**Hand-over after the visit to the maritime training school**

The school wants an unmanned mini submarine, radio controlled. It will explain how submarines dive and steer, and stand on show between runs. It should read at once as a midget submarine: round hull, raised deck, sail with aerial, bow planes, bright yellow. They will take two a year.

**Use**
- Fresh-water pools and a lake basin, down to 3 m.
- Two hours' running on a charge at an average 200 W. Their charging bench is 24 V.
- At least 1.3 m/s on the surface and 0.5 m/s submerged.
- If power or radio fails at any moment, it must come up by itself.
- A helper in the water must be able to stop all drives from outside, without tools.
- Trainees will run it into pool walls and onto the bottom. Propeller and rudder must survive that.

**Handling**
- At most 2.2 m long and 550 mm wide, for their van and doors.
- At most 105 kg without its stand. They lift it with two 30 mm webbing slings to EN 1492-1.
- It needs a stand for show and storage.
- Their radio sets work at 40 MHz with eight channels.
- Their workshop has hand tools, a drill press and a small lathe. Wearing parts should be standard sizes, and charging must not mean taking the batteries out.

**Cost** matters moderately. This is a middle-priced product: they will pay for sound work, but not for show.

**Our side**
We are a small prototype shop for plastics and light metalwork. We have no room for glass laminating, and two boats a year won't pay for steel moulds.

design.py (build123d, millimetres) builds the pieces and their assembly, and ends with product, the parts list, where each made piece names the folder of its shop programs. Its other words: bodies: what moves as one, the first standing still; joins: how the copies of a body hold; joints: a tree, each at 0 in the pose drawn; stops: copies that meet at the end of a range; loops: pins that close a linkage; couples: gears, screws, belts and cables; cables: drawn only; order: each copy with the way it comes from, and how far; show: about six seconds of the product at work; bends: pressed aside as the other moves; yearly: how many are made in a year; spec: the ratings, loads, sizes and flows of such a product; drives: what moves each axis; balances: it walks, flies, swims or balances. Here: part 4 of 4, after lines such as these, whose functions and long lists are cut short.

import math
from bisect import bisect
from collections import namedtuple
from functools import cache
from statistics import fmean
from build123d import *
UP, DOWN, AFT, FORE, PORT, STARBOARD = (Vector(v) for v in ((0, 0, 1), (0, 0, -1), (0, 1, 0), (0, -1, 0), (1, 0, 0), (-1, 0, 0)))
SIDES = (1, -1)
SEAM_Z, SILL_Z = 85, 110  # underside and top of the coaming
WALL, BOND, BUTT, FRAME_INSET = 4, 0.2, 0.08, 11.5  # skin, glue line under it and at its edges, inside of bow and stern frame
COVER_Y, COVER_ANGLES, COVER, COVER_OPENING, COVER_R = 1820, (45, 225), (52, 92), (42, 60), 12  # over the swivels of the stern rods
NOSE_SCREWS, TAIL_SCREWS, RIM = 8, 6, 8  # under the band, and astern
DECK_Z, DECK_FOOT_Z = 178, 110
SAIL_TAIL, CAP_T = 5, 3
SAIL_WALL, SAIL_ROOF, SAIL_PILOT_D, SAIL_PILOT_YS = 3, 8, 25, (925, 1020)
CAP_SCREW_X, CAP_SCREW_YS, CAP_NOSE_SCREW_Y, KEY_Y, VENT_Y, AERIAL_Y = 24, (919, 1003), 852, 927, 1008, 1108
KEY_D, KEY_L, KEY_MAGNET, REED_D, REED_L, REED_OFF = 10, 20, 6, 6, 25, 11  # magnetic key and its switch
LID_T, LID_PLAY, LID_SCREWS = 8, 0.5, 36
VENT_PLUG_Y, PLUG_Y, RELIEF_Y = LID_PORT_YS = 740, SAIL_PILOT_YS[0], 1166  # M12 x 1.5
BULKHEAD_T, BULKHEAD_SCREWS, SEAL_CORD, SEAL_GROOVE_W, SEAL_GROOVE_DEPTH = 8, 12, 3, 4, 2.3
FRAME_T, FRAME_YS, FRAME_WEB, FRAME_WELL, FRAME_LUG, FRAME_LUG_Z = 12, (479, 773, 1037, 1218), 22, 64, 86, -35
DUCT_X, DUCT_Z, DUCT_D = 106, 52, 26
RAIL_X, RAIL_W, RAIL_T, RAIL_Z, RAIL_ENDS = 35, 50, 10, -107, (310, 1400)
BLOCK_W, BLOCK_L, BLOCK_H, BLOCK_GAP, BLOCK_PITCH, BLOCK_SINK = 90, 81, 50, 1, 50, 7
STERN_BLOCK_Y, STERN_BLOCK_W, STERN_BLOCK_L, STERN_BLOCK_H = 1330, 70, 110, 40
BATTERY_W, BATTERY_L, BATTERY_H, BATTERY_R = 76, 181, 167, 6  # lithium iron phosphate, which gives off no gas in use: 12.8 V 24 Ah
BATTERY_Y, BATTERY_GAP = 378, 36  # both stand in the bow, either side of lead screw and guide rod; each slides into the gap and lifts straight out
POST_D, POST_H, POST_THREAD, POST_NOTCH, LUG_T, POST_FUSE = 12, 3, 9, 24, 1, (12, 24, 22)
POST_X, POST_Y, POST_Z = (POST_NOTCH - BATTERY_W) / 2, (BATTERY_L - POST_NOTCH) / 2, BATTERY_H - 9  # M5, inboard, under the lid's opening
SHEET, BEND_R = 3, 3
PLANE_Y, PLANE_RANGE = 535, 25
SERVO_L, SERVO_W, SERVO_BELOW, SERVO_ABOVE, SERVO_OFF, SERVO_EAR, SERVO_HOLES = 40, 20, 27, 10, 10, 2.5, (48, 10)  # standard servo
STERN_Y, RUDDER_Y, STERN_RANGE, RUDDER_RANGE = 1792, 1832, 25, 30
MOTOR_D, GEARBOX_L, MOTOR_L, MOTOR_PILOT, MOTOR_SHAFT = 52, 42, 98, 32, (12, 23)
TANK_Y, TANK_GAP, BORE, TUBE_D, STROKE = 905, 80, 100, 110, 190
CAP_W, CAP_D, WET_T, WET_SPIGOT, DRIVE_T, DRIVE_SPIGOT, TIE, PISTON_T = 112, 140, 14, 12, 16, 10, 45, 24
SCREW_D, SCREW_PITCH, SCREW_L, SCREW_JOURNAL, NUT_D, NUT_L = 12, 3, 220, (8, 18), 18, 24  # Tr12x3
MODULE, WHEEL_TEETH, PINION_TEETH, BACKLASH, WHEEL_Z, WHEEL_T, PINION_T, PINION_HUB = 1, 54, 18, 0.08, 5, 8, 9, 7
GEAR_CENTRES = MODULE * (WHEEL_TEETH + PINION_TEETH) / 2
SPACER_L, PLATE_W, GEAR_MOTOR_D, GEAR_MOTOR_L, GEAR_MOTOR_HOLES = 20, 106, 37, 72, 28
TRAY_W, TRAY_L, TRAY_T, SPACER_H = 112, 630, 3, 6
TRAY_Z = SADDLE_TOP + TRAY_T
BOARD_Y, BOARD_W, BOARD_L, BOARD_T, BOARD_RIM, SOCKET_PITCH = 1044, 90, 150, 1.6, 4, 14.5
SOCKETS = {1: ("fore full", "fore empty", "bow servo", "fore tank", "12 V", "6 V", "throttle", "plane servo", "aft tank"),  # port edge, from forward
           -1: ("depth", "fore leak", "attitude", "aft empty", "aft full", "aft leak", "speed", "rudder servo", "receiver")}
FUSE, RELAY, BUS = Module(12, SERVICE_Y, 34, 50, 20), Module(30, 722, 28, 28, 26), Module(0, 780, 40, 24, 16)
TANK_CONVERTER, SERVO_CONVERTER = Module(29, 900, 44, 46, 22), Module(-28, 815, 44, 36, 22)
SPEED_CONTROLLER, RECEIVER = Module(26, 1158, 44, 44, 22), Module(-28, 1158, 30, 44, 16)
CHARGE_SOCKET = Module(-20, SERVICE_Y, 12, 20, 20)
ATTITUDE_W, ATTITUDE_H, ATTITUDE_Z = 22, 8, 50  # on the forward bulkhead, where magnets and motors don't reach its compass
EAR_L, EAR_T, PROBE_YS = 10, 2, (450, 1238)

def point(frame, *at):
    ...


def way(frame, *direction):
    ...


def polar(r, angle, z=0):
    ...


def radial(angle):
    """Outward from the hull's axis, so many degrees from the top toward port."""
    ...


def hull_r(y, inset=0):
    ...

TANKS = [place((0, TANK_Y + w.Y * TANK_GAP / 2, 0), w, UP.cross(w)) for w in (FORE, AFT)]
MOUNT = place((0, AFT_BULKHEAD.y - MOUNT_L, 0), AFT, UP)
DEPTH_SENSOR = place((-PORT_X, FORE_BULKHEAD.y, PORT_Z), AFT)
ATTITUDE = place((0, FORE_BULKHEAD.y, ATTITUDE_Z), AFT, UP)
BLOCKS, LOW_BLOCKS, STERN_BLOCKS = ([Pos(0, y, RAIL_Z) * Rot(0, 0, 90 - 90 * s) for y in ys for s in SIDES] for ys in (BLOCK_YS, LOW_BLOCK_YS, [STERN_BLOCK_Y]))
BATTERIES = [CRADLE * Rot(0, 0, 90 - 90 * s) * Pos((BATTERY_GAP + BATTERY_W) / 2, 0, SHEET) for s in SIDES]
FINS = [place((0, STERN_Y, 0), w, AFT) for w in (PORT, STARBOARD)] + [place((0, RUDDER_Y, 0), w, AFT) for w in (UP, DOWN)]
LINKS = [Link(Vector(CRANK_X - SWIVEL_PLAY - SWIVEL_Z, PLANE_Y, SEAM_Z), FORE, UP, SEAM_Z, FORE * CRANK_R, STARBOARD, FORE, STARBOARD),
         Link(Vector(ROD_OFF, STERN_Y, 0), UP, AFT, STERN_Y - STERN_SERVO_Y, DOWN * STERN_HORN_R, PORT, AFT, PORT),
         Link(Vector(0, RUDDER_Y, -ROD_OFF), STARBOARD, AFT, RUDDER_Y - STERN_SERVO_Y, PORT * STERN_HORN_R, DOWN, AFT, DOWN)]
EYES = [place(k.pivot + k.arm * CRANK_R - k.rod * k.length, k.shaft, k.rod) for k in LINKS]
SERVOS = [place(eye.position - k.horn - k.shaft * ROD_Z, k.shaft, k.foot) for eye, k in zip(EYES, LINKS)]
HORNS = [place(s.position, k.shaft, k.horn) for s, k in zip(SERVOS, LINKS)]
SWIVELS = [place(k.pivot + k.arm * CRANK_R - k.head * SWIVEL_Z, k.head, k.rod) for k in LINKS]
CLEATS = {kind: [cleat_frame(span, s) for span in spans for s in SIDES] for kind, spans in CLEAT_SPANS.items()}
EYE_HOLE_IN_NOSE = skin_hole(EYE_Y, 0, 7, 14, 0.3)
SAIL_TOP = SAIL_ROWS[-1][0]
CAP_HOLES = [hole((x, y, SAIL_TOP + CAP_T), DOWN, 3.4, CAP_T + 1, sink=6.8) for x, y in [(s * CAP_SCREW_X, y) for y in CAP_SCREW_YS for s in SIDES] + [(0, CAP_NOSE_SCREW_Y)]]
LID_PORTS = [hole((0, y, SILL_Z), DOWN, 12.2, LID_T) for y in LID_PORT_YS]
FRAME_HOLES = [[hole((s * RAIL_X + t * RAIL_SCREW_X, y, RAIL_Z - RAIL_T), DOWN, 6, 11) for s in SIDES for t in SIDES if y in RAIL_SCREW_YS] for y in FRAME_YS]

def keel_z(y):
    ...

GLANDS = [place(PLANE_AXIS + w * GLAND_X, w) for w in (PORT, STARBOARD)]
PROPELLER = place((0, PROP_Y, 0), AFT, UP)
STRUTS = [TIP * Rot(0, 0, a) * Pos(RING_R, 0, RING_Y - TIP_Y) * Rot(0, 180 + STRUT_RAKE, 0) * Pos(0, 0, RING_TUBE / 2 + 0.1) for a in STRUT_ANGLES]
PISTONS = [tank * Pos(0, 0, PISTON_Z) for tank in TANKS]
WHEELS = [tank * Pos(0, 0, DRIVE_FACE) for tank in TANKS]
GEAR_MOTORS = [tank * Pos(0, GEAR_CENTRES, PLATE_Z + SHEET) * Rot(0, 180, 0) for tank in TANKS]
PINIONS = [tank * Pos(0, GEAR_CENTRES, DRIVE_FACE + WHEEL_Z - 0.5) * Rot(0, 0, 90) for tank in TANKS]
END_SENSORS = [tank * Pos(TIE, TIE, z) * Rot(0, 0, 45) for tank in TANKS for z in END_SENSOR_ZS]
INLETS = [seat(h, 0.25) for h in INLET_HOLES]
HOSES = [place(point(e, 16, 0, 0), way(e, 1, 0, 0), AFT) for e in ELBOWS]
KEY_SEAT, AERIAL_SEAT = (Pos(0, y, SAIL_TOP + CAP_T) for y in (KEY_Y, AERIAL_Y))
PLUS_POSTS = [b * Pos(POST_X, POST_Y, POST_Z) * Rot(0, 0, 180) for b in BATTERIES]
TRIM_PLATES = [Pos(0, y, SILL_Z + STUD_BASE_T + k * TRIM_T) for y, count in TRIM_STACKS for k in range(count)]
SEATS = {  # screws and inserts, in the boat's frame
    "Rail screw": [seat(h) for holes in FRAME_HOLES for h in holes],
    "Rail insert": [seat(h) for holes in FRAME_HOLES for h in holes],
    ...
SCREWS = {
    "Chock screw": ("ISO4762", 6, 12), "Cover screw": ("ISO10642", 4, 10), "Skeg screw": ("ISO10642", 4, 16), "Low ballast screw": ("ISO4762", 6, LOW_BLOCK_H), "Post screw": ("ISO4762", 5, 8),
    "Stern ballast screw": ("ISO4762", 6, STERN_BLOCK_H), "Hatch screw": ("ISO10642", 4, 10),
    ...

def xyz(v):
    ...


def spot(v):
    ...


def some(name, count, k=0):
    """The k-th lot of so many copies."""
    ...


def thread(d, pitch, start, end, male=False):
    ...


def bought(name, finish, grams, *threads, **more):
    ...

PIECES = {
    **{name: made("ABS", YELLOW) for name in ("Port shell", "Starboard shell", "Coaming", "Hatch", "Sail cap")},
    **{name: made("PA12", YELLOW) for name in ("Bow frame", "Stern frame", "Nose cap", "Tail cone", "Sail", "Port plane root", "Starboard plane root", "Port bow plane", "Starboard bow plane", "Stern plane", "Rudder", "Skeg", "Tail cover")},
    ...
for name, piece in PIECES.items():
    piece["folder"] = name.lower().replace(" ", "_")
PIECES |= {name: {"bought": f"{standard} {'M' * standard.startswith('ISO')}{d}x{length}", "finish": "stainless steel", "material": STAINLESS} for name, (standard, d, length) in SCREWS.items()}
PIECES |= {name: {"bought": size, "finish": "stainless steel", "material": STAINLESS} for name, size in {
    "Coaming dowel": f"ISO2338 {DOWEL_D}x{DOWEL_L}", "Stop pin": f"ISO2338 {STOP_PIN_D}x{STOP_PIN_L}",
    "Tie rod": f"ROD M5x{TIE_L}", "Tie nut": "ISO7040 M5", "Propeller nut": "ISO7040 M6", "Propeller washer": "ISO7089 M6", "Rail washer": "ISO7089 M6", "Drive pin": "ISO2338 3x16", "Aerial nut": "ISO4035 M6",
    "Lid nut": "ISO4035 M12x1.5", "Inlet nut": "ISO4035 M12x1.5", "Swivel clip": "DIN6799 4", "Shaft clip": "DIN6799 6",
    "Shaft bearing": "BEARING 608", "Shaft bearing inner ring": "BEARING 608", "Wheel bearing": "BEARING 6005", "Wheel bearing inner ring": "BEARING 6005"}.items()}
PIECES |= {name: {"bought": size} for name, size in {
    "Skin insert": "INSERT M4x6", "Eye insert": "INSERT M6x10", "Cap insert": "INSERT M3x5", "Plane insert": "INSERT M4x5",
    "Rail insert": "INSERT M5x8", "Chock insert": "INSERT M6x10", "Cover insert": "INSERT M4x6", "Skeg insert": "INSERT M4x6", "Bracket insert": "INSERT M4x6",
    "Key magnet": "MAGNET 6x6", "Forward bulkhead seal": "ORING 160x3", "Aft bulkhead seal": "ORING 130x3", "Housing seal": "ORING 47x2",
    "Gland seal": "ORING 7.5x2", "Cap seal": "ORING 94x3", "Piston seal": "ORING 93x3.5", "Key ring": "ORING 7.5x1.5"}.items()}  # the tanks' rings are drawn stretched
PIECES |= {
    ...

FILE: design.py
    "Board spacer": bought("hexagon spacer M3 x 6, male and female", "brass", 1.2, thread(3, 0.5, (0, 0, 0), DOWN * 5, True), thread(3, 0.5, UP * SPACER_H, UP * (SPACER_H - 5))),
    "Leak probe": bought("water probe with two electrodes, 5 V", "red plastic", 3),
}

# ---- Bodies, joints and drives

SURFACES = (("bow planes", "bow", PLANE_RANGE, 3), ("stern planes", "stern", STERN_RANGE, 2), ("rudder", "rudder", RUDDER_RANGE, 2))  # joint, its linkage, range, N m
ENDS = ("forward", "aft")
RODS = ("Bow rod-1", "Stern rod-1", "Stern rod-2")
BODIES = {
    "hull": ["Port shell-1"],
    "bow planes": ["Bow shaft-1", "Crank-1", "Collar-1", "Port bow plane-1", "Starboard bow plane-1", *some("Stop pin", 2), *some("Crank screw", 2), *some("Plane screw", 4), *some("Plane insert", 4)],
    "stern planes": ["Yoke-1", *some("Stern plane", 2), *some("Stock", 2), *some("Yoke screw", 2)],
    "rudder": ["Yoke-2", "Rudder-1", "Rudder stock-1", "Rudder pivot-1", *some("Yoke screw", 2, 1)],
    "propeller": ["Propeller shaft-1", "Propeller-1", "Drive pin-1", "Propeller washer-1", "Propeller nut-1", "Coupling-1", "Drive motor output-1", *some("Coupling screw", 2), *some("Shaft clip", 2), *some("Shaft bearing inner ring", 2)],
    "key": ["Key-1", "Key magnet-1", "Key ring-1"],
}
JOINTS = [
    {"name": "propeller", "type": "hinge", "on": "hull", "moves": "propeller", "at": spot(PROPELLER.position), "axis": xyz(FORE)},  # right-handed: ahead is clockwise, seen from astern
    {"name": "key", "type": "slide", "on": "hull", "moves": "key", "at": spot(KEY_SEAT.position), "axis": xyz(UP), "range": [0, KEY_L + CAP_T], "comes_out": True, "holds_by": ["Key ring-1", "Sail-1"]},
]
DRIVES = [{"joint": "propeller", "by": ["Drive motor-1", "Drive motor output-1"], "rated": 0.7, "peak": 2, "speed": 7200}]
LOOPS, COUPLES, STOPS = [], [], []
for n, ((joint, link, swing, torque), k) in enumerate(zip(SURFACES, LINKS), 1):
    axis = xyz(UP if k.head.Z else PORT)
    BODIES[f"{link} servo"] = [f"{name}-{n}" for name in ("Servo output", "Horn", "Horn screw", "Link pin")]
    BODIES[f"{link} link"] = [RODS[n - 1]] + [f"{name}-{n}" for name in ("Rod end", "Swivel", "Swivel clip", "Swivel screw")] + [f"Neck clip-{n - 1}"] * (n > 1)
    JOINTS += [{"name": joint, "type": "hinge", "on": "hull", "moves": joint, "at": spot(k.pivot - k.head * k.pivot.dot(k.head)), "axis": axis, "range": [-swing, swing]},
               {"name": f"{link} link", "type": "hinge", "on": joint, "moves": f"{link} link", "at": spot(SWIVELS[n - 1].position), "axis": axis},
               {"name": f"{link} servo", "type": "hinge", "on": "hull", "moves": f"{link} servo", "at": spot(point(HORNS[n - 1], 0, 0, SERVO_ABOVE)), "axis": axis}]
    LOOPS += [{"between": [f"{link} link", f"{link} servo"], "at": spot(EYES[n - 1].position), "axis": axis}]
    DRIVES += [{"joint": joint, "by": [f"Servo-{n}", f"Servo output-{n}"], "rated": torque, "peak": 4, "speed": 60}]  # through the link, 1:1 at the bow and 1.25:1 astern; the controller keeps the range, short of the stops
for n, (end, tank) in enumerate(zip(ENDS, TANKS), 1):
    axis, piston, wheel, pinion = xyz(way(tank, 0, 0, 1)), f"{end} piston", f"{end} nut", f"{end} pinion"
    BODIES[piston] = [f"{name}-{n}" for name in ("Piston", "Piston magnet", "Magnet screw", "Lead screw", "Piston pin", "Guide rod")] + some("Piston seal", 2, n - 1)
    BODIES[wheel] = [f"{name}-{n}" for name in ("Nut wheel", "Wheel hub", "Lead nut", "Wheel bearing inner ring", "Wheel circlip")]
    BODIES[pinion] = [f"{name}-{n}" for name in ("Pinion", "Pinion screw", "Tank motor output")]
    JOINTS += [{"name": piston, "type": "slide", "on": "hull", "moves": piston, "at": spot(PISTONS[n - 1].position), "axis": axis, "range": [-STROKE / 2, STROKE / 2]},
               {"name": wheel, "type": "hinge", "on": "hull", "moves": wheel, "at": spot(WHEELS[n - 1].position), "axis": axis},
               {"name": pinion, "type": "hinge", "on": "hull", "moves": pinion, "at": spot(PINIONS[n - 1].position), "axis": axis}]
    COUPLES += [{"follows": wheel, "drive": piston, "ratio": -360 / SCREW_PITCH, "between": [f"Lead nut-{n}", f"Lead screw-{n}"], "unit": True},  # the nut drives, and the piston follows
                {"follows": pinion, "drive": wheel, "ratio": -WHEEL_TEETH / PINION_TEETH, "between": [f"Pinion-{n}", f"Nut wheel-{n}"]}]
    STOPS += [{"joint": piston, "at": s * STROKE / 2, "between": [f"Piston-{n}", f"{cap}-{n}"]} for s, cap in zip(SIDES, ("Drive cap", "Wet cap"))]
    DRIVES += [{"joint": piston, "by": [f"Tank motor-{n}", f"Tank motor output-{n}"], "rated": 600, "peak": 900, "speed": 3.2}]

# ---- Joins. Glue is gap-filling methacrylate in the hull, elastic polyurethane round the seat rings and on the lid, epoxy elsewhere, or the tape's own.
# The guard ring is TIG welded, and the lead nuts are soft soldered. The nut wheels are pressed on their hubs with retaining compound.
# Set screws, link pins, guide rods, plate spacers and the screws of rails, motors, shaft housing and tail tip take thread locker.

SHELLS, FRAMES = ("Port shell-1", "Starboard shell-1"), [f"{name} frame-1" for name in ("First", "Second", "Third", "Fourth")]
STRIPS, SLING_SEATS = ("Port sheer strip-1", "Starboard sheer strip-1"), ("Forward sling seat-1", "Aft sling seat-1")
INSERT_HOSTS = {
    "Skin insert": ["Bow frame-1"] * NOSE_SCREWS + ["Stern frame-1"] * TAIL_SCREWS + ["Hatch post-1", "Stern frame-1"],
    "Flange insert": ["Coaming-1"] * LID_SCREWS, "Rail insert": [frame for frame, holes in zip(FRAMES, FRAME_HOLES) for _ in holes], "Chock insert": ["Chock-1"] * 2,
    "Plane insert": ["Port bow plane-1"] * 2 + ["Starboard bow plane-1"] * 2, "Cap insert": ["Sail-1"] * len(CAP_HOLES), "Eye insert": ["Nose cap-1"],
    "Cover insert": ["Tail cone-1"] * 4, "Skeg insert": ["Stern frame-1"] * 4, "Bracket insert": ["First frame-1"] * 2,
}
FIN_STOCKS = {1: ("Stern plane-1", "Stock-1"), 2: ("Stern plane-2", "Stock-2"), 4: ("Rudder-1", "Rudder stock-1")}
JOINS = [
    [*SHELLS, "glue"],
    *[[s, other, "glue"] for s in SHELLS for other in ("Keelson-1", "Chock-1", "Coaming-1", "Bow frame-1", "Stern frame-1", *FRAMES, *SLING_SEATS)],
    *[[frame, other, "glue"] for frame in FRAMES for other in ("Keelson-1", "Coaming-1")],
    *[[strip, other, "glue"] for n, strip in enumerate(STRIPS, 1) for other in (SHELLS[n - 1], "Coaming-1", f"Gland-{n}", f"Coaming dowel-{n}", *FRAMES)],
    ["Chock-1", "Keelson-1", "glue"], ["Forward seat ring-1", "Bow frame-1", "glue"], ["Aft seat ring-1", "Stern frame-1", "glue"], ["Attitude sensor-1", "Forward bulkhead-1", "glue"],
    *[[other, "Lid-1", "glue"] for other in ("Service nut-1", *some("Trim stud", 4))],
    *[["Coaming-1", other, "glue"] for other in ("Bow frame-1", "Stern frame-1", "Hatch post-1", "Gland-1", "Gland-2", "Hatch bedding-1", "Hatch bedding-2", "Sill band-1")],
    *[[f"{side} plane root-1", other, "glue"] for n, side in enumerate(("Port", "Starboard"), 1) for other in (f"{side} shell-1", f"Gland-{n}")],
    *[[f"{name}-{n}", s, "glue"] for name in ("Inlet", "Forward notice", "Aft notice") for n, s in enumerate(SHELLS, 1)],
    ["Sail-1", "Hatch-1", "glue"], ["Hatch band-1", "Hatch-1", "glue"], ["Nose band-1", "Nose cap-1", "glue"], ["Key switch-1", "Sail-1", "glue"], ["Key magnet-1", "Key-1", "glue"], ["Aerial-1", "Aerial base-1", "crimp"],
    *[[f"{name}-{n}", host, "press"] for name, hosts in INSERT_HOSTS.items() for n, host in enumerate(hosts, 1)],  # knurled and melted in
    *[[*pair, "glue"] for pair in FIN_STOCKS.values()],
    *[[bush, "Tail cone-1", "glue"] for bush in some("Fin bush", 8)],
    *[[f"Horn-{n}", f"Servo output-{n}", "press"] for n in (1, 2, 3)],  # a spline, held on by its screw
    [*some("Guard ring half", 2), "weld"], *[[f"Strut-{n}", other, "weld"] for n, half in enumerate((2, 1, 2), 1) for other in (f"Guard ring half-{half}", "Tail tip-1")],
    ["Tail bush-1", "Tail tip-1", "press"], ["Drive pin-1", "Propeller shaft-1", "press"], *[[pin, "Crank-1", "press"] for pin in some("Stop pin", 2)],
    *[[f"{a}-{n}", b.format(n), how] for n in (1, 2) for a, b, how in (
        ("Bellows spigot", "Aft bulkhead-1", "glue"), ("Bellows", "Bellows spigot-{}", "press"), ("Bellows clip", "Bellows-{}", "crimp"), ("Lip seal", "Shaft housing-1", "press"), ("Shaft bearing", "Shaft housing-1", "press"),
        ("Shaft bearing inner ring", "Propeller shaft-1", "press"), ("Lead nut", "Wheel hub-{}", "solder"), ("Nut wheel", "Wheel hub-{}", "press"), ("Gland bush", "Gland-{}", "press"), ("Wheel bearing", "Drive cap-{}", "press"), ("Wheel bearing inner ring", "Wheel hub-{}", "press"),
        ("Piston pin", "Lead screw-{}", "press"), ("Piston pin", "Piston-{}", "press"), ("Hose", "Elbow-{}", "press"), ("Hose", "Inlet-{}", "press"), ("Leak probe", "Keelson-1", "glue"))],
    *[[f"Hose clip-{n + 1}", f"Hose-{n // 2 + 1}", "crimp"] for n in range(4)],
    *[[f"End sensor-{n + 1}", f"Tie rod-{n // 2 * 4 + 1}", "clamp"] for n in range(4)],
    *[[strap, other, "tie"] for strap in some("Battery strap", 2) for other in some("Battery", 2)],  # passed under the rails and buckled
    ["Forward pad-1", "Forward stand end-1", "glue"], ["Aft pad-1", "Aft stand end-1", "glue"],
    *[[s, pad, "rests"] for s in SHELLS for pad in ("Forward pad-1", "Aft pad-1")],
]

# ---- Order of assembly

def put(names, side=None, travel=60, **more):
    names = [names] if isinstance(names, str) else list(names)
    return {"put": names, **({"from": xyz(side), "travel": travel} if side is not None else {}), **more}


def moved(name, *moves, **more):
    return put(name, path=[xyz(m) for m in moves if m.length], **more)


def driven(name, first=1, last=None, travel=None):
    """Screws or inserts, each along its own axis; those that point the same way go in together."""
    lots = {}
    for n, s in list(enumerate(SEATS[name], 1))[first - 1:last]:
        lots.setdefault(tuple(xyz(way(s, 0, 0, 1))), []).append(f"{name}-{n}")
    return [put(names, Vector(side), travel or SCREWS.get(name, (0, 0, 10))[2] + 4) for side, names in lots.items()]


def lot(name, count, k, **more):
    return driven(name, k * count + 1, (k + 1) * count, **more)


def group(name, *parts):
    return {"group": name, "steps": list(parts)}


def servo_unit(n, base):
    out = LINKS[n - 1].shaft
    return group(f"servo {n}", put(base), put([f"Servo-{n}", f"Servo output-{n}"], out), *lot("Servo screw", 4, n - 1), put(f"Horn-{n}", out, 15), *lot("Horn screw", 1, n - 1),
                 put(f"Rod end-{n}", out, 15), *lot("Link pin", 1, n - 1))


def swivel_in(n, travel):
    k = LINKS[n - 1]
    return [put(f"Swivel-{n}", k.head, travel), put(f"Swivel clip-{n}", -k.rod, 15)]


def yoke_in(n):
    """Past its stops, and sideways between them."""
    return moved(f"Yoke-{n}", -LINKS[n].arm * 14, FORE * 120)


def blocks_in(name, frames, width=BLOCK_W):
    """The port block of a pair goes in first, and the other is lifted over it."""
    return [moved(f"{name}-{n}", UP * (5 if n % 2 else BLOCK_H + 5), way(b, -BLOCK_GAP - width / 2, 0, 0), UP * 250) for n, b in enumerate(frames, 1)]


def fin_in(n):
    out, (fin, its_stock) = way(FINS[n - 1], 0, 0, 1), FIN_STOCKS[n]
    return [group(f"fin {n}", put(its_stock), put(fin, out, 100)), put(f"@fin {n}", out, 110), *lot("Yoke screw", 1, n - 1)]


def tank_unit(n):
    """The tie rods float in the caps, so the gears' mesh is set before their nuts are tightened."""
    k, out = n - 1, way(TANKS[n - 1], 0, 0, 1)
    one = lambda name: f"{name}-{n}"
    return [
        group(f"piston {n}", put(one("Piston")), put(f"Piston seal-{2 * n - 1}", -out), put(f"Piston seal-{2 * n}", out), put([one("Piston magnet"), one("Lead screw"), one("Guide rod")], out, 25),
              put(one("Piston pin"), way(TANKS[k], 1, 0, 0), 35), *lot("Magnet screw", 1, k)),
        group(f"nut {n}", put(one("Drive cap")), put([one("Wheel bearing"), one("Wheel bearing inner ring")], out, 20), put(f"Saddle-{2 * n}", out, 60),
              group(f"wheel {n}", put(one("Wheel hub")), put(one("Lead nut"), -out, 30), put(one("Nut wheel"), out, 20)), put(f"@wheel {n}", out, 50), put(one("Wheel circlip"), -out, 20)),
        group(f"motor {n}", put(one("Motor plate")), put([one("Tank motor"), one("Tank motor output")], out, 30), *lot("Gear motor screw", 4, k), put(one("Pinion"), -out, 25), *lot("Pinion screw", 1, k)),
        group(f"tank {n}", put(one("Wet cap")), put(one("Cap seal"), out, 20), put(one("Tank tube"), out, 20), put(f"@piston {n}", out, 140), put(f"@nut {n}", out, 150),
              put(f"Saddle-{2 * n - 1}", -out), put(one("Elbow"), -out, 20), put(some("End sensor", 2, k), way(TANKS[k], 1, 0, 0), 30), put(some("Tie rod", 4, k), out, 320), put(some("Plate spacer", 4, k), out, 40),
              put(f"@motor {n}", out, 120), *lot("Motor plate screw", 4, k), *lot("Tie nut", 4, k)),
        put(f"@tank {n}", UP, 250), *[moved(name, UP * 14, PORT * math.copysign(1, s.position.X), UP * 240) for name, s in zip(some("Saddle screw", 4, k), SEATS["Saddle screw"][4 * k:])]]


def inlet_in(n):
    """Into the open hull, where a socket spanner reaches its nut."""
    out = way(HOSES[n - 1], 0, 0, 1)
    return [put(f"Inlet-{n}", out, 45), put(f"Inlet nut-{n}", -out, 45)]


def hose_in(n):
    out = way(HOSES[n - 1], 0, 0, 1)
    return [group(f"hose {n}", put(f"Hose-{n}"), put(f"Hose clip-{2 * n - 1}", -out, 20), put(f"Hose clip-{2 * n}", out, 20)), put(f"@hose {n}", in_place="threaded")]  # bent, and pushed on its barbs


def batteries_in():
    """Each is lowered through the lid's opening, and pushed outboard under the coaming."""
    return [moved("Battery tray-1", UP * 30, AFT * 30, UP * 220), *driven("Battery tray screw"),
            *[moved(f"Battery-{n}", way(b, 1 - BATTERY_GAP, 0, 0), UP * 250) for n, b in enumerate(BATTERIES, 1)], put("Battery divider-1", UP, 250),
            put(some("Battery strap", 2), in_place="wound"), put(some("Battery fuse", 2), UP, 30), *driven("Post screw")]  # the straps are buckled


ORDER = [
    put("Forward stand end-1"), put(some("Stand side", 2), AFT), put("Aft stand end-1", AFT), *driven("Stand screw"), put(["Forward pad-1", "Aft pad-1"], UP),
    servo_unit(1, "Servo bracket-1"),
    group("skeleton", put("Keelson-1"), put(some("Leak probe", 2), STARBOARD, 20), put([*FRAMES, "Chock-1"], UP), *driven("Rail insert"), *driven("Chock insert"), *driven("Bracket insert"),
          put(some("Rail", 2), UP, 220), *driven("Rail washer"), *driven("Rail screw", travel=30), *driven("Chock washer"), *driven("Chock screw"), put("@servo 1", AFT), *driven("Bracket screw"), put(STRIPS, UP)),
    group("stern frame", put("Stern frame-1"), *driven("Skeg insert")),
    group("hull", put("Port shell-1"), put("@skeleton", STARBOARD, 200), put("Bow frame-1", STARBOARD, 200), put("@stern frame", STARBOARD, 200), put("Starboard shell-1", STARBOARD, 200), *inlet_in(1), *inlet_in(2),
          *[step for n, gland in enumerate(GLANDS, 1) for step in (group(f"gland {n}", put(f"Gland-{n}"), put(f"Gland bush-{n}", -way(gland, 0, 0, 1), 70)), put(f"@gland {n}", UP))],
          put(some("Coaming dowel", 2), UP), put("Coaming-1", UP), put("Port plane root-1", PORT), put("Starboard plane root-1", STARBOARD), put("Hatch post-1", UP),  # a mandrel lines up the glands while they are bonded
          put("Forward seat ring-1", FORE, 100), put("Aft seat ring-1", AFT, 180),  # the aft ring cures with drive and tail fitted dry, so that the shaft itself lines it up with the tail bush
          put(SLING_SEATS, DOWN), *driven("Skin insert"), *driven("Flange insert")),
    put("@hull", UP, 100),
    servo_unit(2, "Servo plate-1"), servo_unit(3, "Servo plate-2"),
    group("shaft", put("Propeller shaft-1"), put("Shaft clip-2", DOWN, 20), *[put([f"Shaft bearing-{n}", f"Shaft bearing inner ring-{n}"], FORE) for n in (2, 1)], put("Shaft clip-1", DOWN, 20)),
    group("motor", put(["Drive motor-1", "Drive motor output-1"]), put("Coupling-1", AFT), *lot("Coupling screw", 1, 0), put("Motor mount-1", AFT), *driven("Motor screw", travel=50)),
    group("housing", put("Shaft housing-1"), put("Lip seal-1", AFT, 30), put("Lip seal-2", AFT, 30), put("Housing seal-1", FORE, 20), put("@shaft", FORE, 400)),
    group("drive", put("Aft bulkhead-1"), put(some("Bellows spigot", 2), AFT, 20), put("@housing", AFT), put("@motor", FORE), put(some("Housing washer", 4), AFT), *driven("Housing screw"),
          *lot("Coupling screw", 1, 1, travel=30), put("@servo 2", FORE, 220), put("@servo 3", FORE, 220), *driven("Servo plate washer"), *driven("Servo plate screw"),
          put(some("Bellows", 2), AFT, 20), put(some("Bellows clip", 2), AFT, 70), put(some("Stern rod", 2), AFT, 230), put(some("Neck clip", 2), AFT, 200), put("Aft bulkhead seal-1", FORE, 200)),
    put("@drive", AFT, 360), *lot("Bulkhead screw", BULKHEAD_SCREWS, 1),
    group("guard", put("Tail tip-1"), *[put(f"Strut-{n}", way(s, 0, 0, -1), 30) for n, s in enumerate(STRUTS, 1)], put("Guard ring half-1", AFT), put("Guard ring half-2", AFT), put("Tail bush-1", AFT, 30)),
    group("tail", put("Tail cone-1"), *driven("Cover insert"), put("@guard", AFT), *driven("Tip screw"), *[put(f"Fin bush-{2 * n + k}", way(fin, 0, 0, 1), 70) for n, fin in enumerate(FINS) for k in (1, 2)],
          yoke_in(2), put("Rudder pivot-1", UP, 90), *lot("Yoke screw", 1, 2), *fin_in(4), *swivel_in(3, 80), yoke_in(1), *fin_in(1), *fin_in(2), *swivel_in(2, 80)),
    put("@tail", AFT, 270), *driven("Skin screw", NOSE_SCREWS + 1, NOSE_SCREWS + TAIL_SCREWS), *driven("Swivel screw", 2, 3, travel=70),  # each rod is led into its swivel through the opening beside it
    *[put(f"Tail cover-{n}", radial(angle), 20) for n, angle in enumerate(COVER_ANGLES, 1)], *driven("Cover screw"), put("Skeg-1", DOWN, 40), *driven("Skeg screw"),
    put("Drive pin-1", PORT, 30), put("Propeller-1", AFT), put("Propeller washer-1", AFT), put("Propeller nut-1", AFT),
    *batteries_in(), *blocks_in("Stern ballast block", STERN_BLOCKS, STERN_BLOCK_W), *driven("Stern ballast screw"),
    *blocks_in("Ballast block", BLOCKS), *driven("Ballast screw"), *blocks_in("Low ballast block", LOW_BLOCKS), *driven("Low ballast screw"),
    *tank_unit(1), *tank_unit(2), *hose_in(1), *hose_in(2),
    group("crank", put("Crank-1"), *swivel_in(1, 20), put(some("Stop pin", 2), PORT, 20)), moved("@crank", STARBOARD * 14, UP * 70), put("Bow rod-1", UP, 100), put("Collar-1", UP),
    *[put(f"Gland seal-{n}", way(GLANDS[(n - 1) // 2], 0, 0, 1), 20) for n in (2, 1, 4, 3)], put("Bow shaft-1", PORT, 360), *driven("Crank screw"), *driven("Swivel screw", 1, 1),
    *[step for k, (side, out) in enumerate((("Port", PORT), ("Starboard", STARBOARD))) for step in (
        group(f"{side} plane", put(f"{side} bow plane-1"), *lot("Plane insert", 2, k)), put(f"@{side} plane", out), *lot("Plane screw", 2, k))],
    group("electronics", put("Electronics tray-1"),
          put([f"{name}-1" for name in ("Fuse holder", "Main relay", "Terminal block", "Tank converter", "Servo converter", "Speed controller", "Receiver", "Charging socket")], UP),
          *driven("Module screw"), *driven("Board spacer"), put("Controller board-1", UP), *driven("Board screw")),
    put("@electronics", UP, 80), *driven("Tray screw"),
    group("forward bulkhead", put("Forward bulkhead-1"), put("Forward bulkhead seal-1", AFT), put(["Depth sensor-1", "Attitude sensor-1"], AFT)), put("@forward bulkhead", FORE, 150), *lot("Bulkhead screw", BULKHEAD_SCREWS, 0),
    group("lid", put("Lid-1"), put(["Vent-1", "Sail plug-1", "Relief valve-1", *some("Trim stud", 4)], UP), put([*some("Lid nut", len(LID_PORTS)), "Service nut-1"], DOWN), put("Service plug-1", UP)),
    put("Lid cord-1", UP), put("@lid", UP), *driven("Lid sleeve"), put([name for kind, cleats in CLEATS.items() for name in some(f"{kind} cleat", len(cleats))], UP), *driven("Lid screw"),
    *[put(name, UP, 40) for name in some("Trim plate", len(TRIM_PLATES))], put(some("Trim nut", 4), UP, 30),
    group("nose", put("Nose cap-1"), put("Eye insert-1", -EYE_HOLE_IN_NOSE.along), put("Towing eye-1", -EYE_HOLE_IN_NOSE.along)), put("@nose", FORE), *driven("Skin screw", 1, NOSE_SCREWS),
    group("cap", put("Sail cap-1"), put("Aerial base-1", UP), put("Aerial-1", UP), put("Aerial nut-1", DOWN)),
    group("hatch", put("Hatch-1"), put("Sail-1", UP), *driven("Cap insert"), put("Key switch-1", UP), put("@cap", UP), *driven("Cap screw"), put("Hatch band-1", in_place="wound")),  # laid on from the roll
    put(some("Hatch bedding", 2), UP), put("@hatch", UP, 100), *driven("Skin screw", NOSE_SCREWS + TAIL_SCREWS + 1), *driven("Hatch screw"),
    put("Sill band-1", in_place="wound"), put("Nose band-1", in_place="wound"),  # laid on from the roll
    *[put([f"Forward notice-{n}", f"Aft notice-{n}"], side, 20) for n, side in enumerate((PORT, STARBOARD), 1)],
    group("key", put("Key-1"), put("Key magnet-1", DOWN), put("Key ring-1", DOWN)), put("@key", UP),
]

# ---- Cables. Their lugs, plugs and ties are left off

def lead(d, colour, *corners):
    """A cable from corner to corner, bent at four diameters."""
    corners = [Vector(c) for c in corners]
    ways = [(b - a).normalized() for a, b in zip(corners, corners[1:])]
    through = [(corners[0], ways[0])]
    for corner, before, after in zip(corners[1:], ways, ways[1:]):
        reach = 4 * d * math.tan(math.radians(before.get_angle(after)) / 2)
        through += [(corner - before * reach, before), (corner + after * reach, after)] if reach > 0.5 else [(corner, after)]
    return {"d": d, "finish": f"{colour} rubber", "through": [["hull", spot(p), xyz(w)] for p, w in through + [(corners[-1], ways[-1])]]}


def twin(colour, *corners):
    """Two thin cores side by side."""
    return [lead(1.2, shade, *[Vector(c) + Vector(0.5, 0.5, 0.5) * s for c in corners]) for shade, s in zip((colour, "black"), SIDES)]


def duct(side, lane, *ys):
    """Through the frames' holes, where each cable has its lane."""
    across = polar(8, 45 * lane) if lane else Vector()
    return [(side * (DUCT_X + across.X), y, DUCT_Z + across.Y) for y in ys]


def beside(m, side, dy, reach, z=8):
    """From a unit's port or starboard face straight out to x = reach."""
    return [(x, m.y + dy, TRAY_Z + z) for x in (m.x + side * m.w / 2, reach)]


def socket_y(name):
    return next((side, (names.index(name) - (len(names) - 1) / 2) * SOCKET_PITCH) for side, names in SOCKETS.items() if name in names)


def socket(name, reach=68):
    side, y = socket_y(name)
    return [(side * x, BOARD_Y + y, TRAY_Z + SPACER_H + BOARD_T + 3) for x in (reach, BOARD_W / 2 - 8)]


def minus_post(k, z):
    """From the post up to a height."""
    post = point(BATTERIES[k], POST_X, -POST_Y, POST_Z)
    return [post, (post.X, post.Y, z)]


def plus_fuse(k, direction, reach):
    """Out of the top or an end of the fuse holder."""
    w, l, h = POST_FUSE
    return out_of(PLUS_POSTS[k], ((POST_NOTCH + w) / 2, direction.Y * l / 2, BATTERY_H - POST_Z - (1 - direction.Z) * h / 4), direction, reach)


def out_of(frame, start, direction, reach):
    return [point(frame, *(Vector(start) + Vector(direction) * r)) for r in (0, reach)]


def servo_lead(n):
    return out_of(SERVOS[n], (SERVO_OFF - SERVO_L / 2, 0, 7 - SERVO_BELOW), STARBOARD, 35)


def bilge_lead(y):
    return [(-FRAME_T / 2 - 6, y, keel_z(y) + 9)] + [radial(a) * hull_r(y, WALL + 6) + AFT * y for a in range(195, 290, 15)]


def under_lid(x, y, drop, lane, last):
    """From a plug in the lid, with a bight to starboard that lets the lid be lifted and unplugged."""
    return [(x, y, PLUG_FOOT), (x, y, PLUG_FOOT - drop), (lane, y, PLUG_FOOT - drop), (lane, last, PLUG_FOOT - drop)]


def under_deck(dy, rise, lane, x):
    """From the sail's plug, with a bight that lets the hatch be lifted, and up into the sail."""
    z, pilot = PLUG_TOP + rise, SAIL_PILOT_YS[1]
    return [(0, PLUG_Y + dy, PLUG_TOP), (0, PLUG_Y + dy, z), (lane, PLUG_Y + 40, z), (lane, pilot + 110, z), (x, pilot + 110, z), (x, pilot, z), (x, pilot, DECK_Z + 35)]


LOOM_Z, PLUG_FOOT, PLUG_TOP = TRAY_Z + 8, SILL_Z - 16, SILL_Z + 40
# 24 V: two batteries in series, each with its own protection board and a 20 A fuse on its plus post, to the fuse block's live stud and the main relay.
#   They hold 614 Wh; two hours at 200 W take 65% of that.
#   Live ways: 1 A for the key's reed switch, which holds the relay in, so that pulling the key cuts every drive; 5 A for the charging socket.
#   Without the key, or with any supply lost, the propeller stops and the boat floats up, however the pistons stand.
#   Switched ways, through the terminal block: 10 A for the speed controller, which holds the drive motor to 8 A (15 A at the start), and 5 A for each converter.
#   A fouled propeller trips the speed controller or blows its own fuse, and leaves the tanks their supply.
# 12 V 5 A: tank converter to the board, whose two bridges (2 A each) feed the tank motors; its third core brings the battery's voltage to be read.
# 6 V 10 A: servo converter to the board, and from there to the three servos (3 A each).
# 5 V 0.3 A: the board's regulator, for receiver, attitude and depth sensors and the three encoders; the processor has its own. End sensors close inputs to ground; the leak probes are read by analogue inputs.
CABLES = [
    lead(4, "red", *plus_fuse(0, FORE, 16), *[(FUSE.x + 11, y, LOOM_Z) for y in (560, FUSE.y - FUSE.l / 2)]),
    lead(4, "blue", *minus_post(0, RAIL_Z + SHEET + BATTERY_H + 17), *plus_fuse(1, UP, 17)[::-1]),
    lead(4, "black", *minus_post(1, LOOM_Z), *[(x, y, LOOM_Z) for x, y in ((-40, 560), (-40, 690), (-15, 740), (-15, BUS.y - BUS.l / 2))]),
    lead(4, "red", *beside(FUSE, 1, 3, 70), *beside(RELAY, 1, 6, 70)[::-1]),
    lead(4, "red", *beside(RELAY, 1, -8, 62), *beside(FUSE, 1, 15, 62)[::-1]),
    *[lead(2.5, "red", (x, FUSE.y + FUSE.l / 2, LOOM_Z), (x, BUS.y - BUS.l / 2, LOOM_Z)) for x in (-3, 1, 5)],
    lead(4, "grey", (14, BUS.y + BUS.l / 2, LOOM_Z), (14, TANK_CONVERTER.y - TANK_CONVERTER.l / 2, LOOM_Z)),
    lead(4, "grey", *beside(BUS, -1, -4, -44), (-44, SERVO_CONVERTER.y - SERVO_CONVERTER.l / 2, LOOM_Z)),
    lead(6, "black", *beside(BUS, 1, 0, 72), *duct(1, 0, 820, 1110), *beside(SPEED_CONTROLLER, 1, -8, 72)[::-1]),
    lead(6, "black", *beside(SPEED_CONTROLLER, 1, 4, 70), *duct(1, 0, 1195, 1390), *out_of(MOUNT, (0, MOTOR_D / 2 - 1, 24 - GEARBOX_L - MOTOR_L), AFT, 50)[::-1]),
    lead(4, "grey", *beside(TANK_CONVERTER, 1, 12, 76), *socket("12 V", 76)),
    lead(4, "grey", *beside(SERVO_CONVERTER, 1, 10, 81, 13), *socket("6 V", 81)),
    lead(3, "white", *beside(SPEED_CONTROLLER, 1, -17, 64), *socket("throttle", 64)),
    lead(4, "grey", *servo_lead(0), *duct(1, 5, 640, 985), *socket("bow servo")),
    lead(4, "grey", *servo_lead(1), *duct(1, 5, 1400, 1120), *socket("plane servo")),
    lead(4, "grey", *servo_lead(2), *duct(-1, 5, 1400, 1120), *socket("rudder servo")),
    lead(4, "grey", *out_of(GEAR_MOTORS[0], ((3 - GEAR_MOTOR_D) / 2, 0, 6 - GEAR_MOTOR_L), STARBOARD, 20), (37, 545, GEAR_CENTRES), *duct(1, 4, 600, 1000), *socket("fore tank")),
    lead(4, "grey", *out_of(GEAR_MOTORS[1], (0, 8, -GEAR_MOTOR_L), DOWN, 25), *duct(1, 4, 1333, 1135), *socket("aft tank")),
    *twin("brown", *out_of(END_SENSORS[0], (5, 0, 0), PORT, 8), *duct(1, 3, 850, 975), *socket("fore empty")),
    *twin("brown", *out_of(END_SENSORS[1], (5, 0, 0), PORT, 8), *duct(1, 2, 665, 960), *socket("fore full")),
    *twin("brown", *out_of(END_SENSORS[2], (5, 0, 0), PORT, 8), (-78, 1005, 58), *socket("aft empty")),
    *twin("brown", *out_of(END_SENSORS[3], (5, 0, 0), PORT, 8), *duct(-1, 3, 1150, 1075), *socket("aft full")),
    lead(3, "black", *out_of(DEPTH_SENSOR, (0, 0, 53), UP, 13), *duct(-1, 0, 283, 955), *socket("depth")),
    *twin("red", *bilge_lead(PROBE_YS[0]), *duct(-1, 7, PROBE_YS[0], 975), *socket("fore leak")),
    *twin("red", *bilge_lead(PROBE_YS[1]), *duct(-1, 7, PROBE_YS[1], 1085), *socket("aft leak")),
    lead(3, "white", *out_of(ATTITUDE, (0, 0, ATTITUDE_H), UP, 30), *duct(-1, 2, 255, 985), *socket("attitude")),
    lead(3, "white", *beside(RECEIVER, -1, -12, -62), *socket("receiver", 62)),
    lead(3, "grey", *out_of(MOUNT, (0, -18, 6 - GEARBOX_L - MOTOR_L), FORE, 45), *duct(-1, 0, 1380, 1105), *socket("speed")),
    lead(2, "red", *beside(CHARGE_SOCKET, 1, 0, FUSE.x - FUSE.w / 2)),
    lead(2, "black", *[(CHARGE_SOCKET.x, y, LOOM_Z + 3) for y in (CHARGE_SOCKET.y + CHARGE_SOCKET.l / 2, 690)], *[(-9, y, LOOM_Z) for y in (730, BUS.y - BUS.l / 2)]),
    lead(1.2, "yellow", *under_lid(2, PLUG_Y - 2, 14, -64, FUSE.y + 45), *beside(FUSE, -1, 20, -64, 5)[::-1]),
    lead(1.2, "yellow", *under_lid(-2, PLUG_Y - 2, 10, -60, RELAY.y + 4), *beside(RELAY, -1, 4, -30, 17)[::-1]),
    lead(1.2, "black", *beside(RELAY, -1, 10, 9), (9, BUS.y - BUS.l / 2, LOOM_Z)),
    lead(2, "white", *under_lid(0, PLUG_Y + 2, 13, -76, BOARD_Y), *beside(RECEIVER, -1, 10, -76)[::-1]),
    *twin("yellow", *under_deck(-2, 15, 20, -4), (0, KEY_Y + REED_OFF, SAIL_TOP - 70), (0, KEY_Y + REED_OFF, SAIL_TOP - REED_L)),
    lead(2, "white", *under_deck(2, 10, 26, 4), *out_of(AERIAL_SEAT, (0, 0, -10), DOWN, 40)[::-1]),
]

product = {
    "name": "Unmanned mini submarine",
    "yearly": 2,
    "pieces": PIECES,
    "bodies": BODIES,
    "joins": JOINS,
    "joints": JOINTS,
    "loops": LOOPS,
    "couples": COUPLES,
    "stops": STOPS,
    "drives": DRIVES,
    "bends": [[f"Bellows-{n}", f"{other}-{n}"] for n in (1, 2) for other in ("Stern rod", "Neck clip")],  # each neck is clamped on its rod and travels with it
    "balances": True,
    "cables": CABLES,
    "order": ORDER,
    "show": [
        {"move": {"propeller": 720, "forward piston": 90, "aft piston": 90, "bow planes": 25, "stern planes": -25}, "seconds": 1.6, "steady": True},
        {"move": {"propeller": 1260, "bow planes": 0, "stern planes": 0, "rudder": 30}, "seconds": 1.2, "steady": True},
        {"move": {"propeller": 1800, "rudder": -30}, "seconds": 1.2, "steady": True},
        {"move": {"propeller": 2520, "forward piston": -90, "aft piston": -90, "bow planes": -25, "stern planes": 25, "rudder": 0}, "seconds": 1.6, "steady": True},
        {"move": {"propeller": 2880, "bow planes": 0, "stern planes": 0}, "seconds": 0.8, "steady": True},
        {"move": {"key": KEY_L + CAP_T}, "seconds": 0.4},
    ],
    "spec": {"grams": 82000 + 10000, "volts": 24, "watts": 200, "run_hours": 2, "size": [2000, None, None],
             "flows": [{"of": "water", "bar": 0.3, "in": spot(i.position), "out": spot(point(tank, 0, 0, WET_T + WET_SPIGOT + 2))} for i, tank in zip(INLETS, TANKS)]},
}
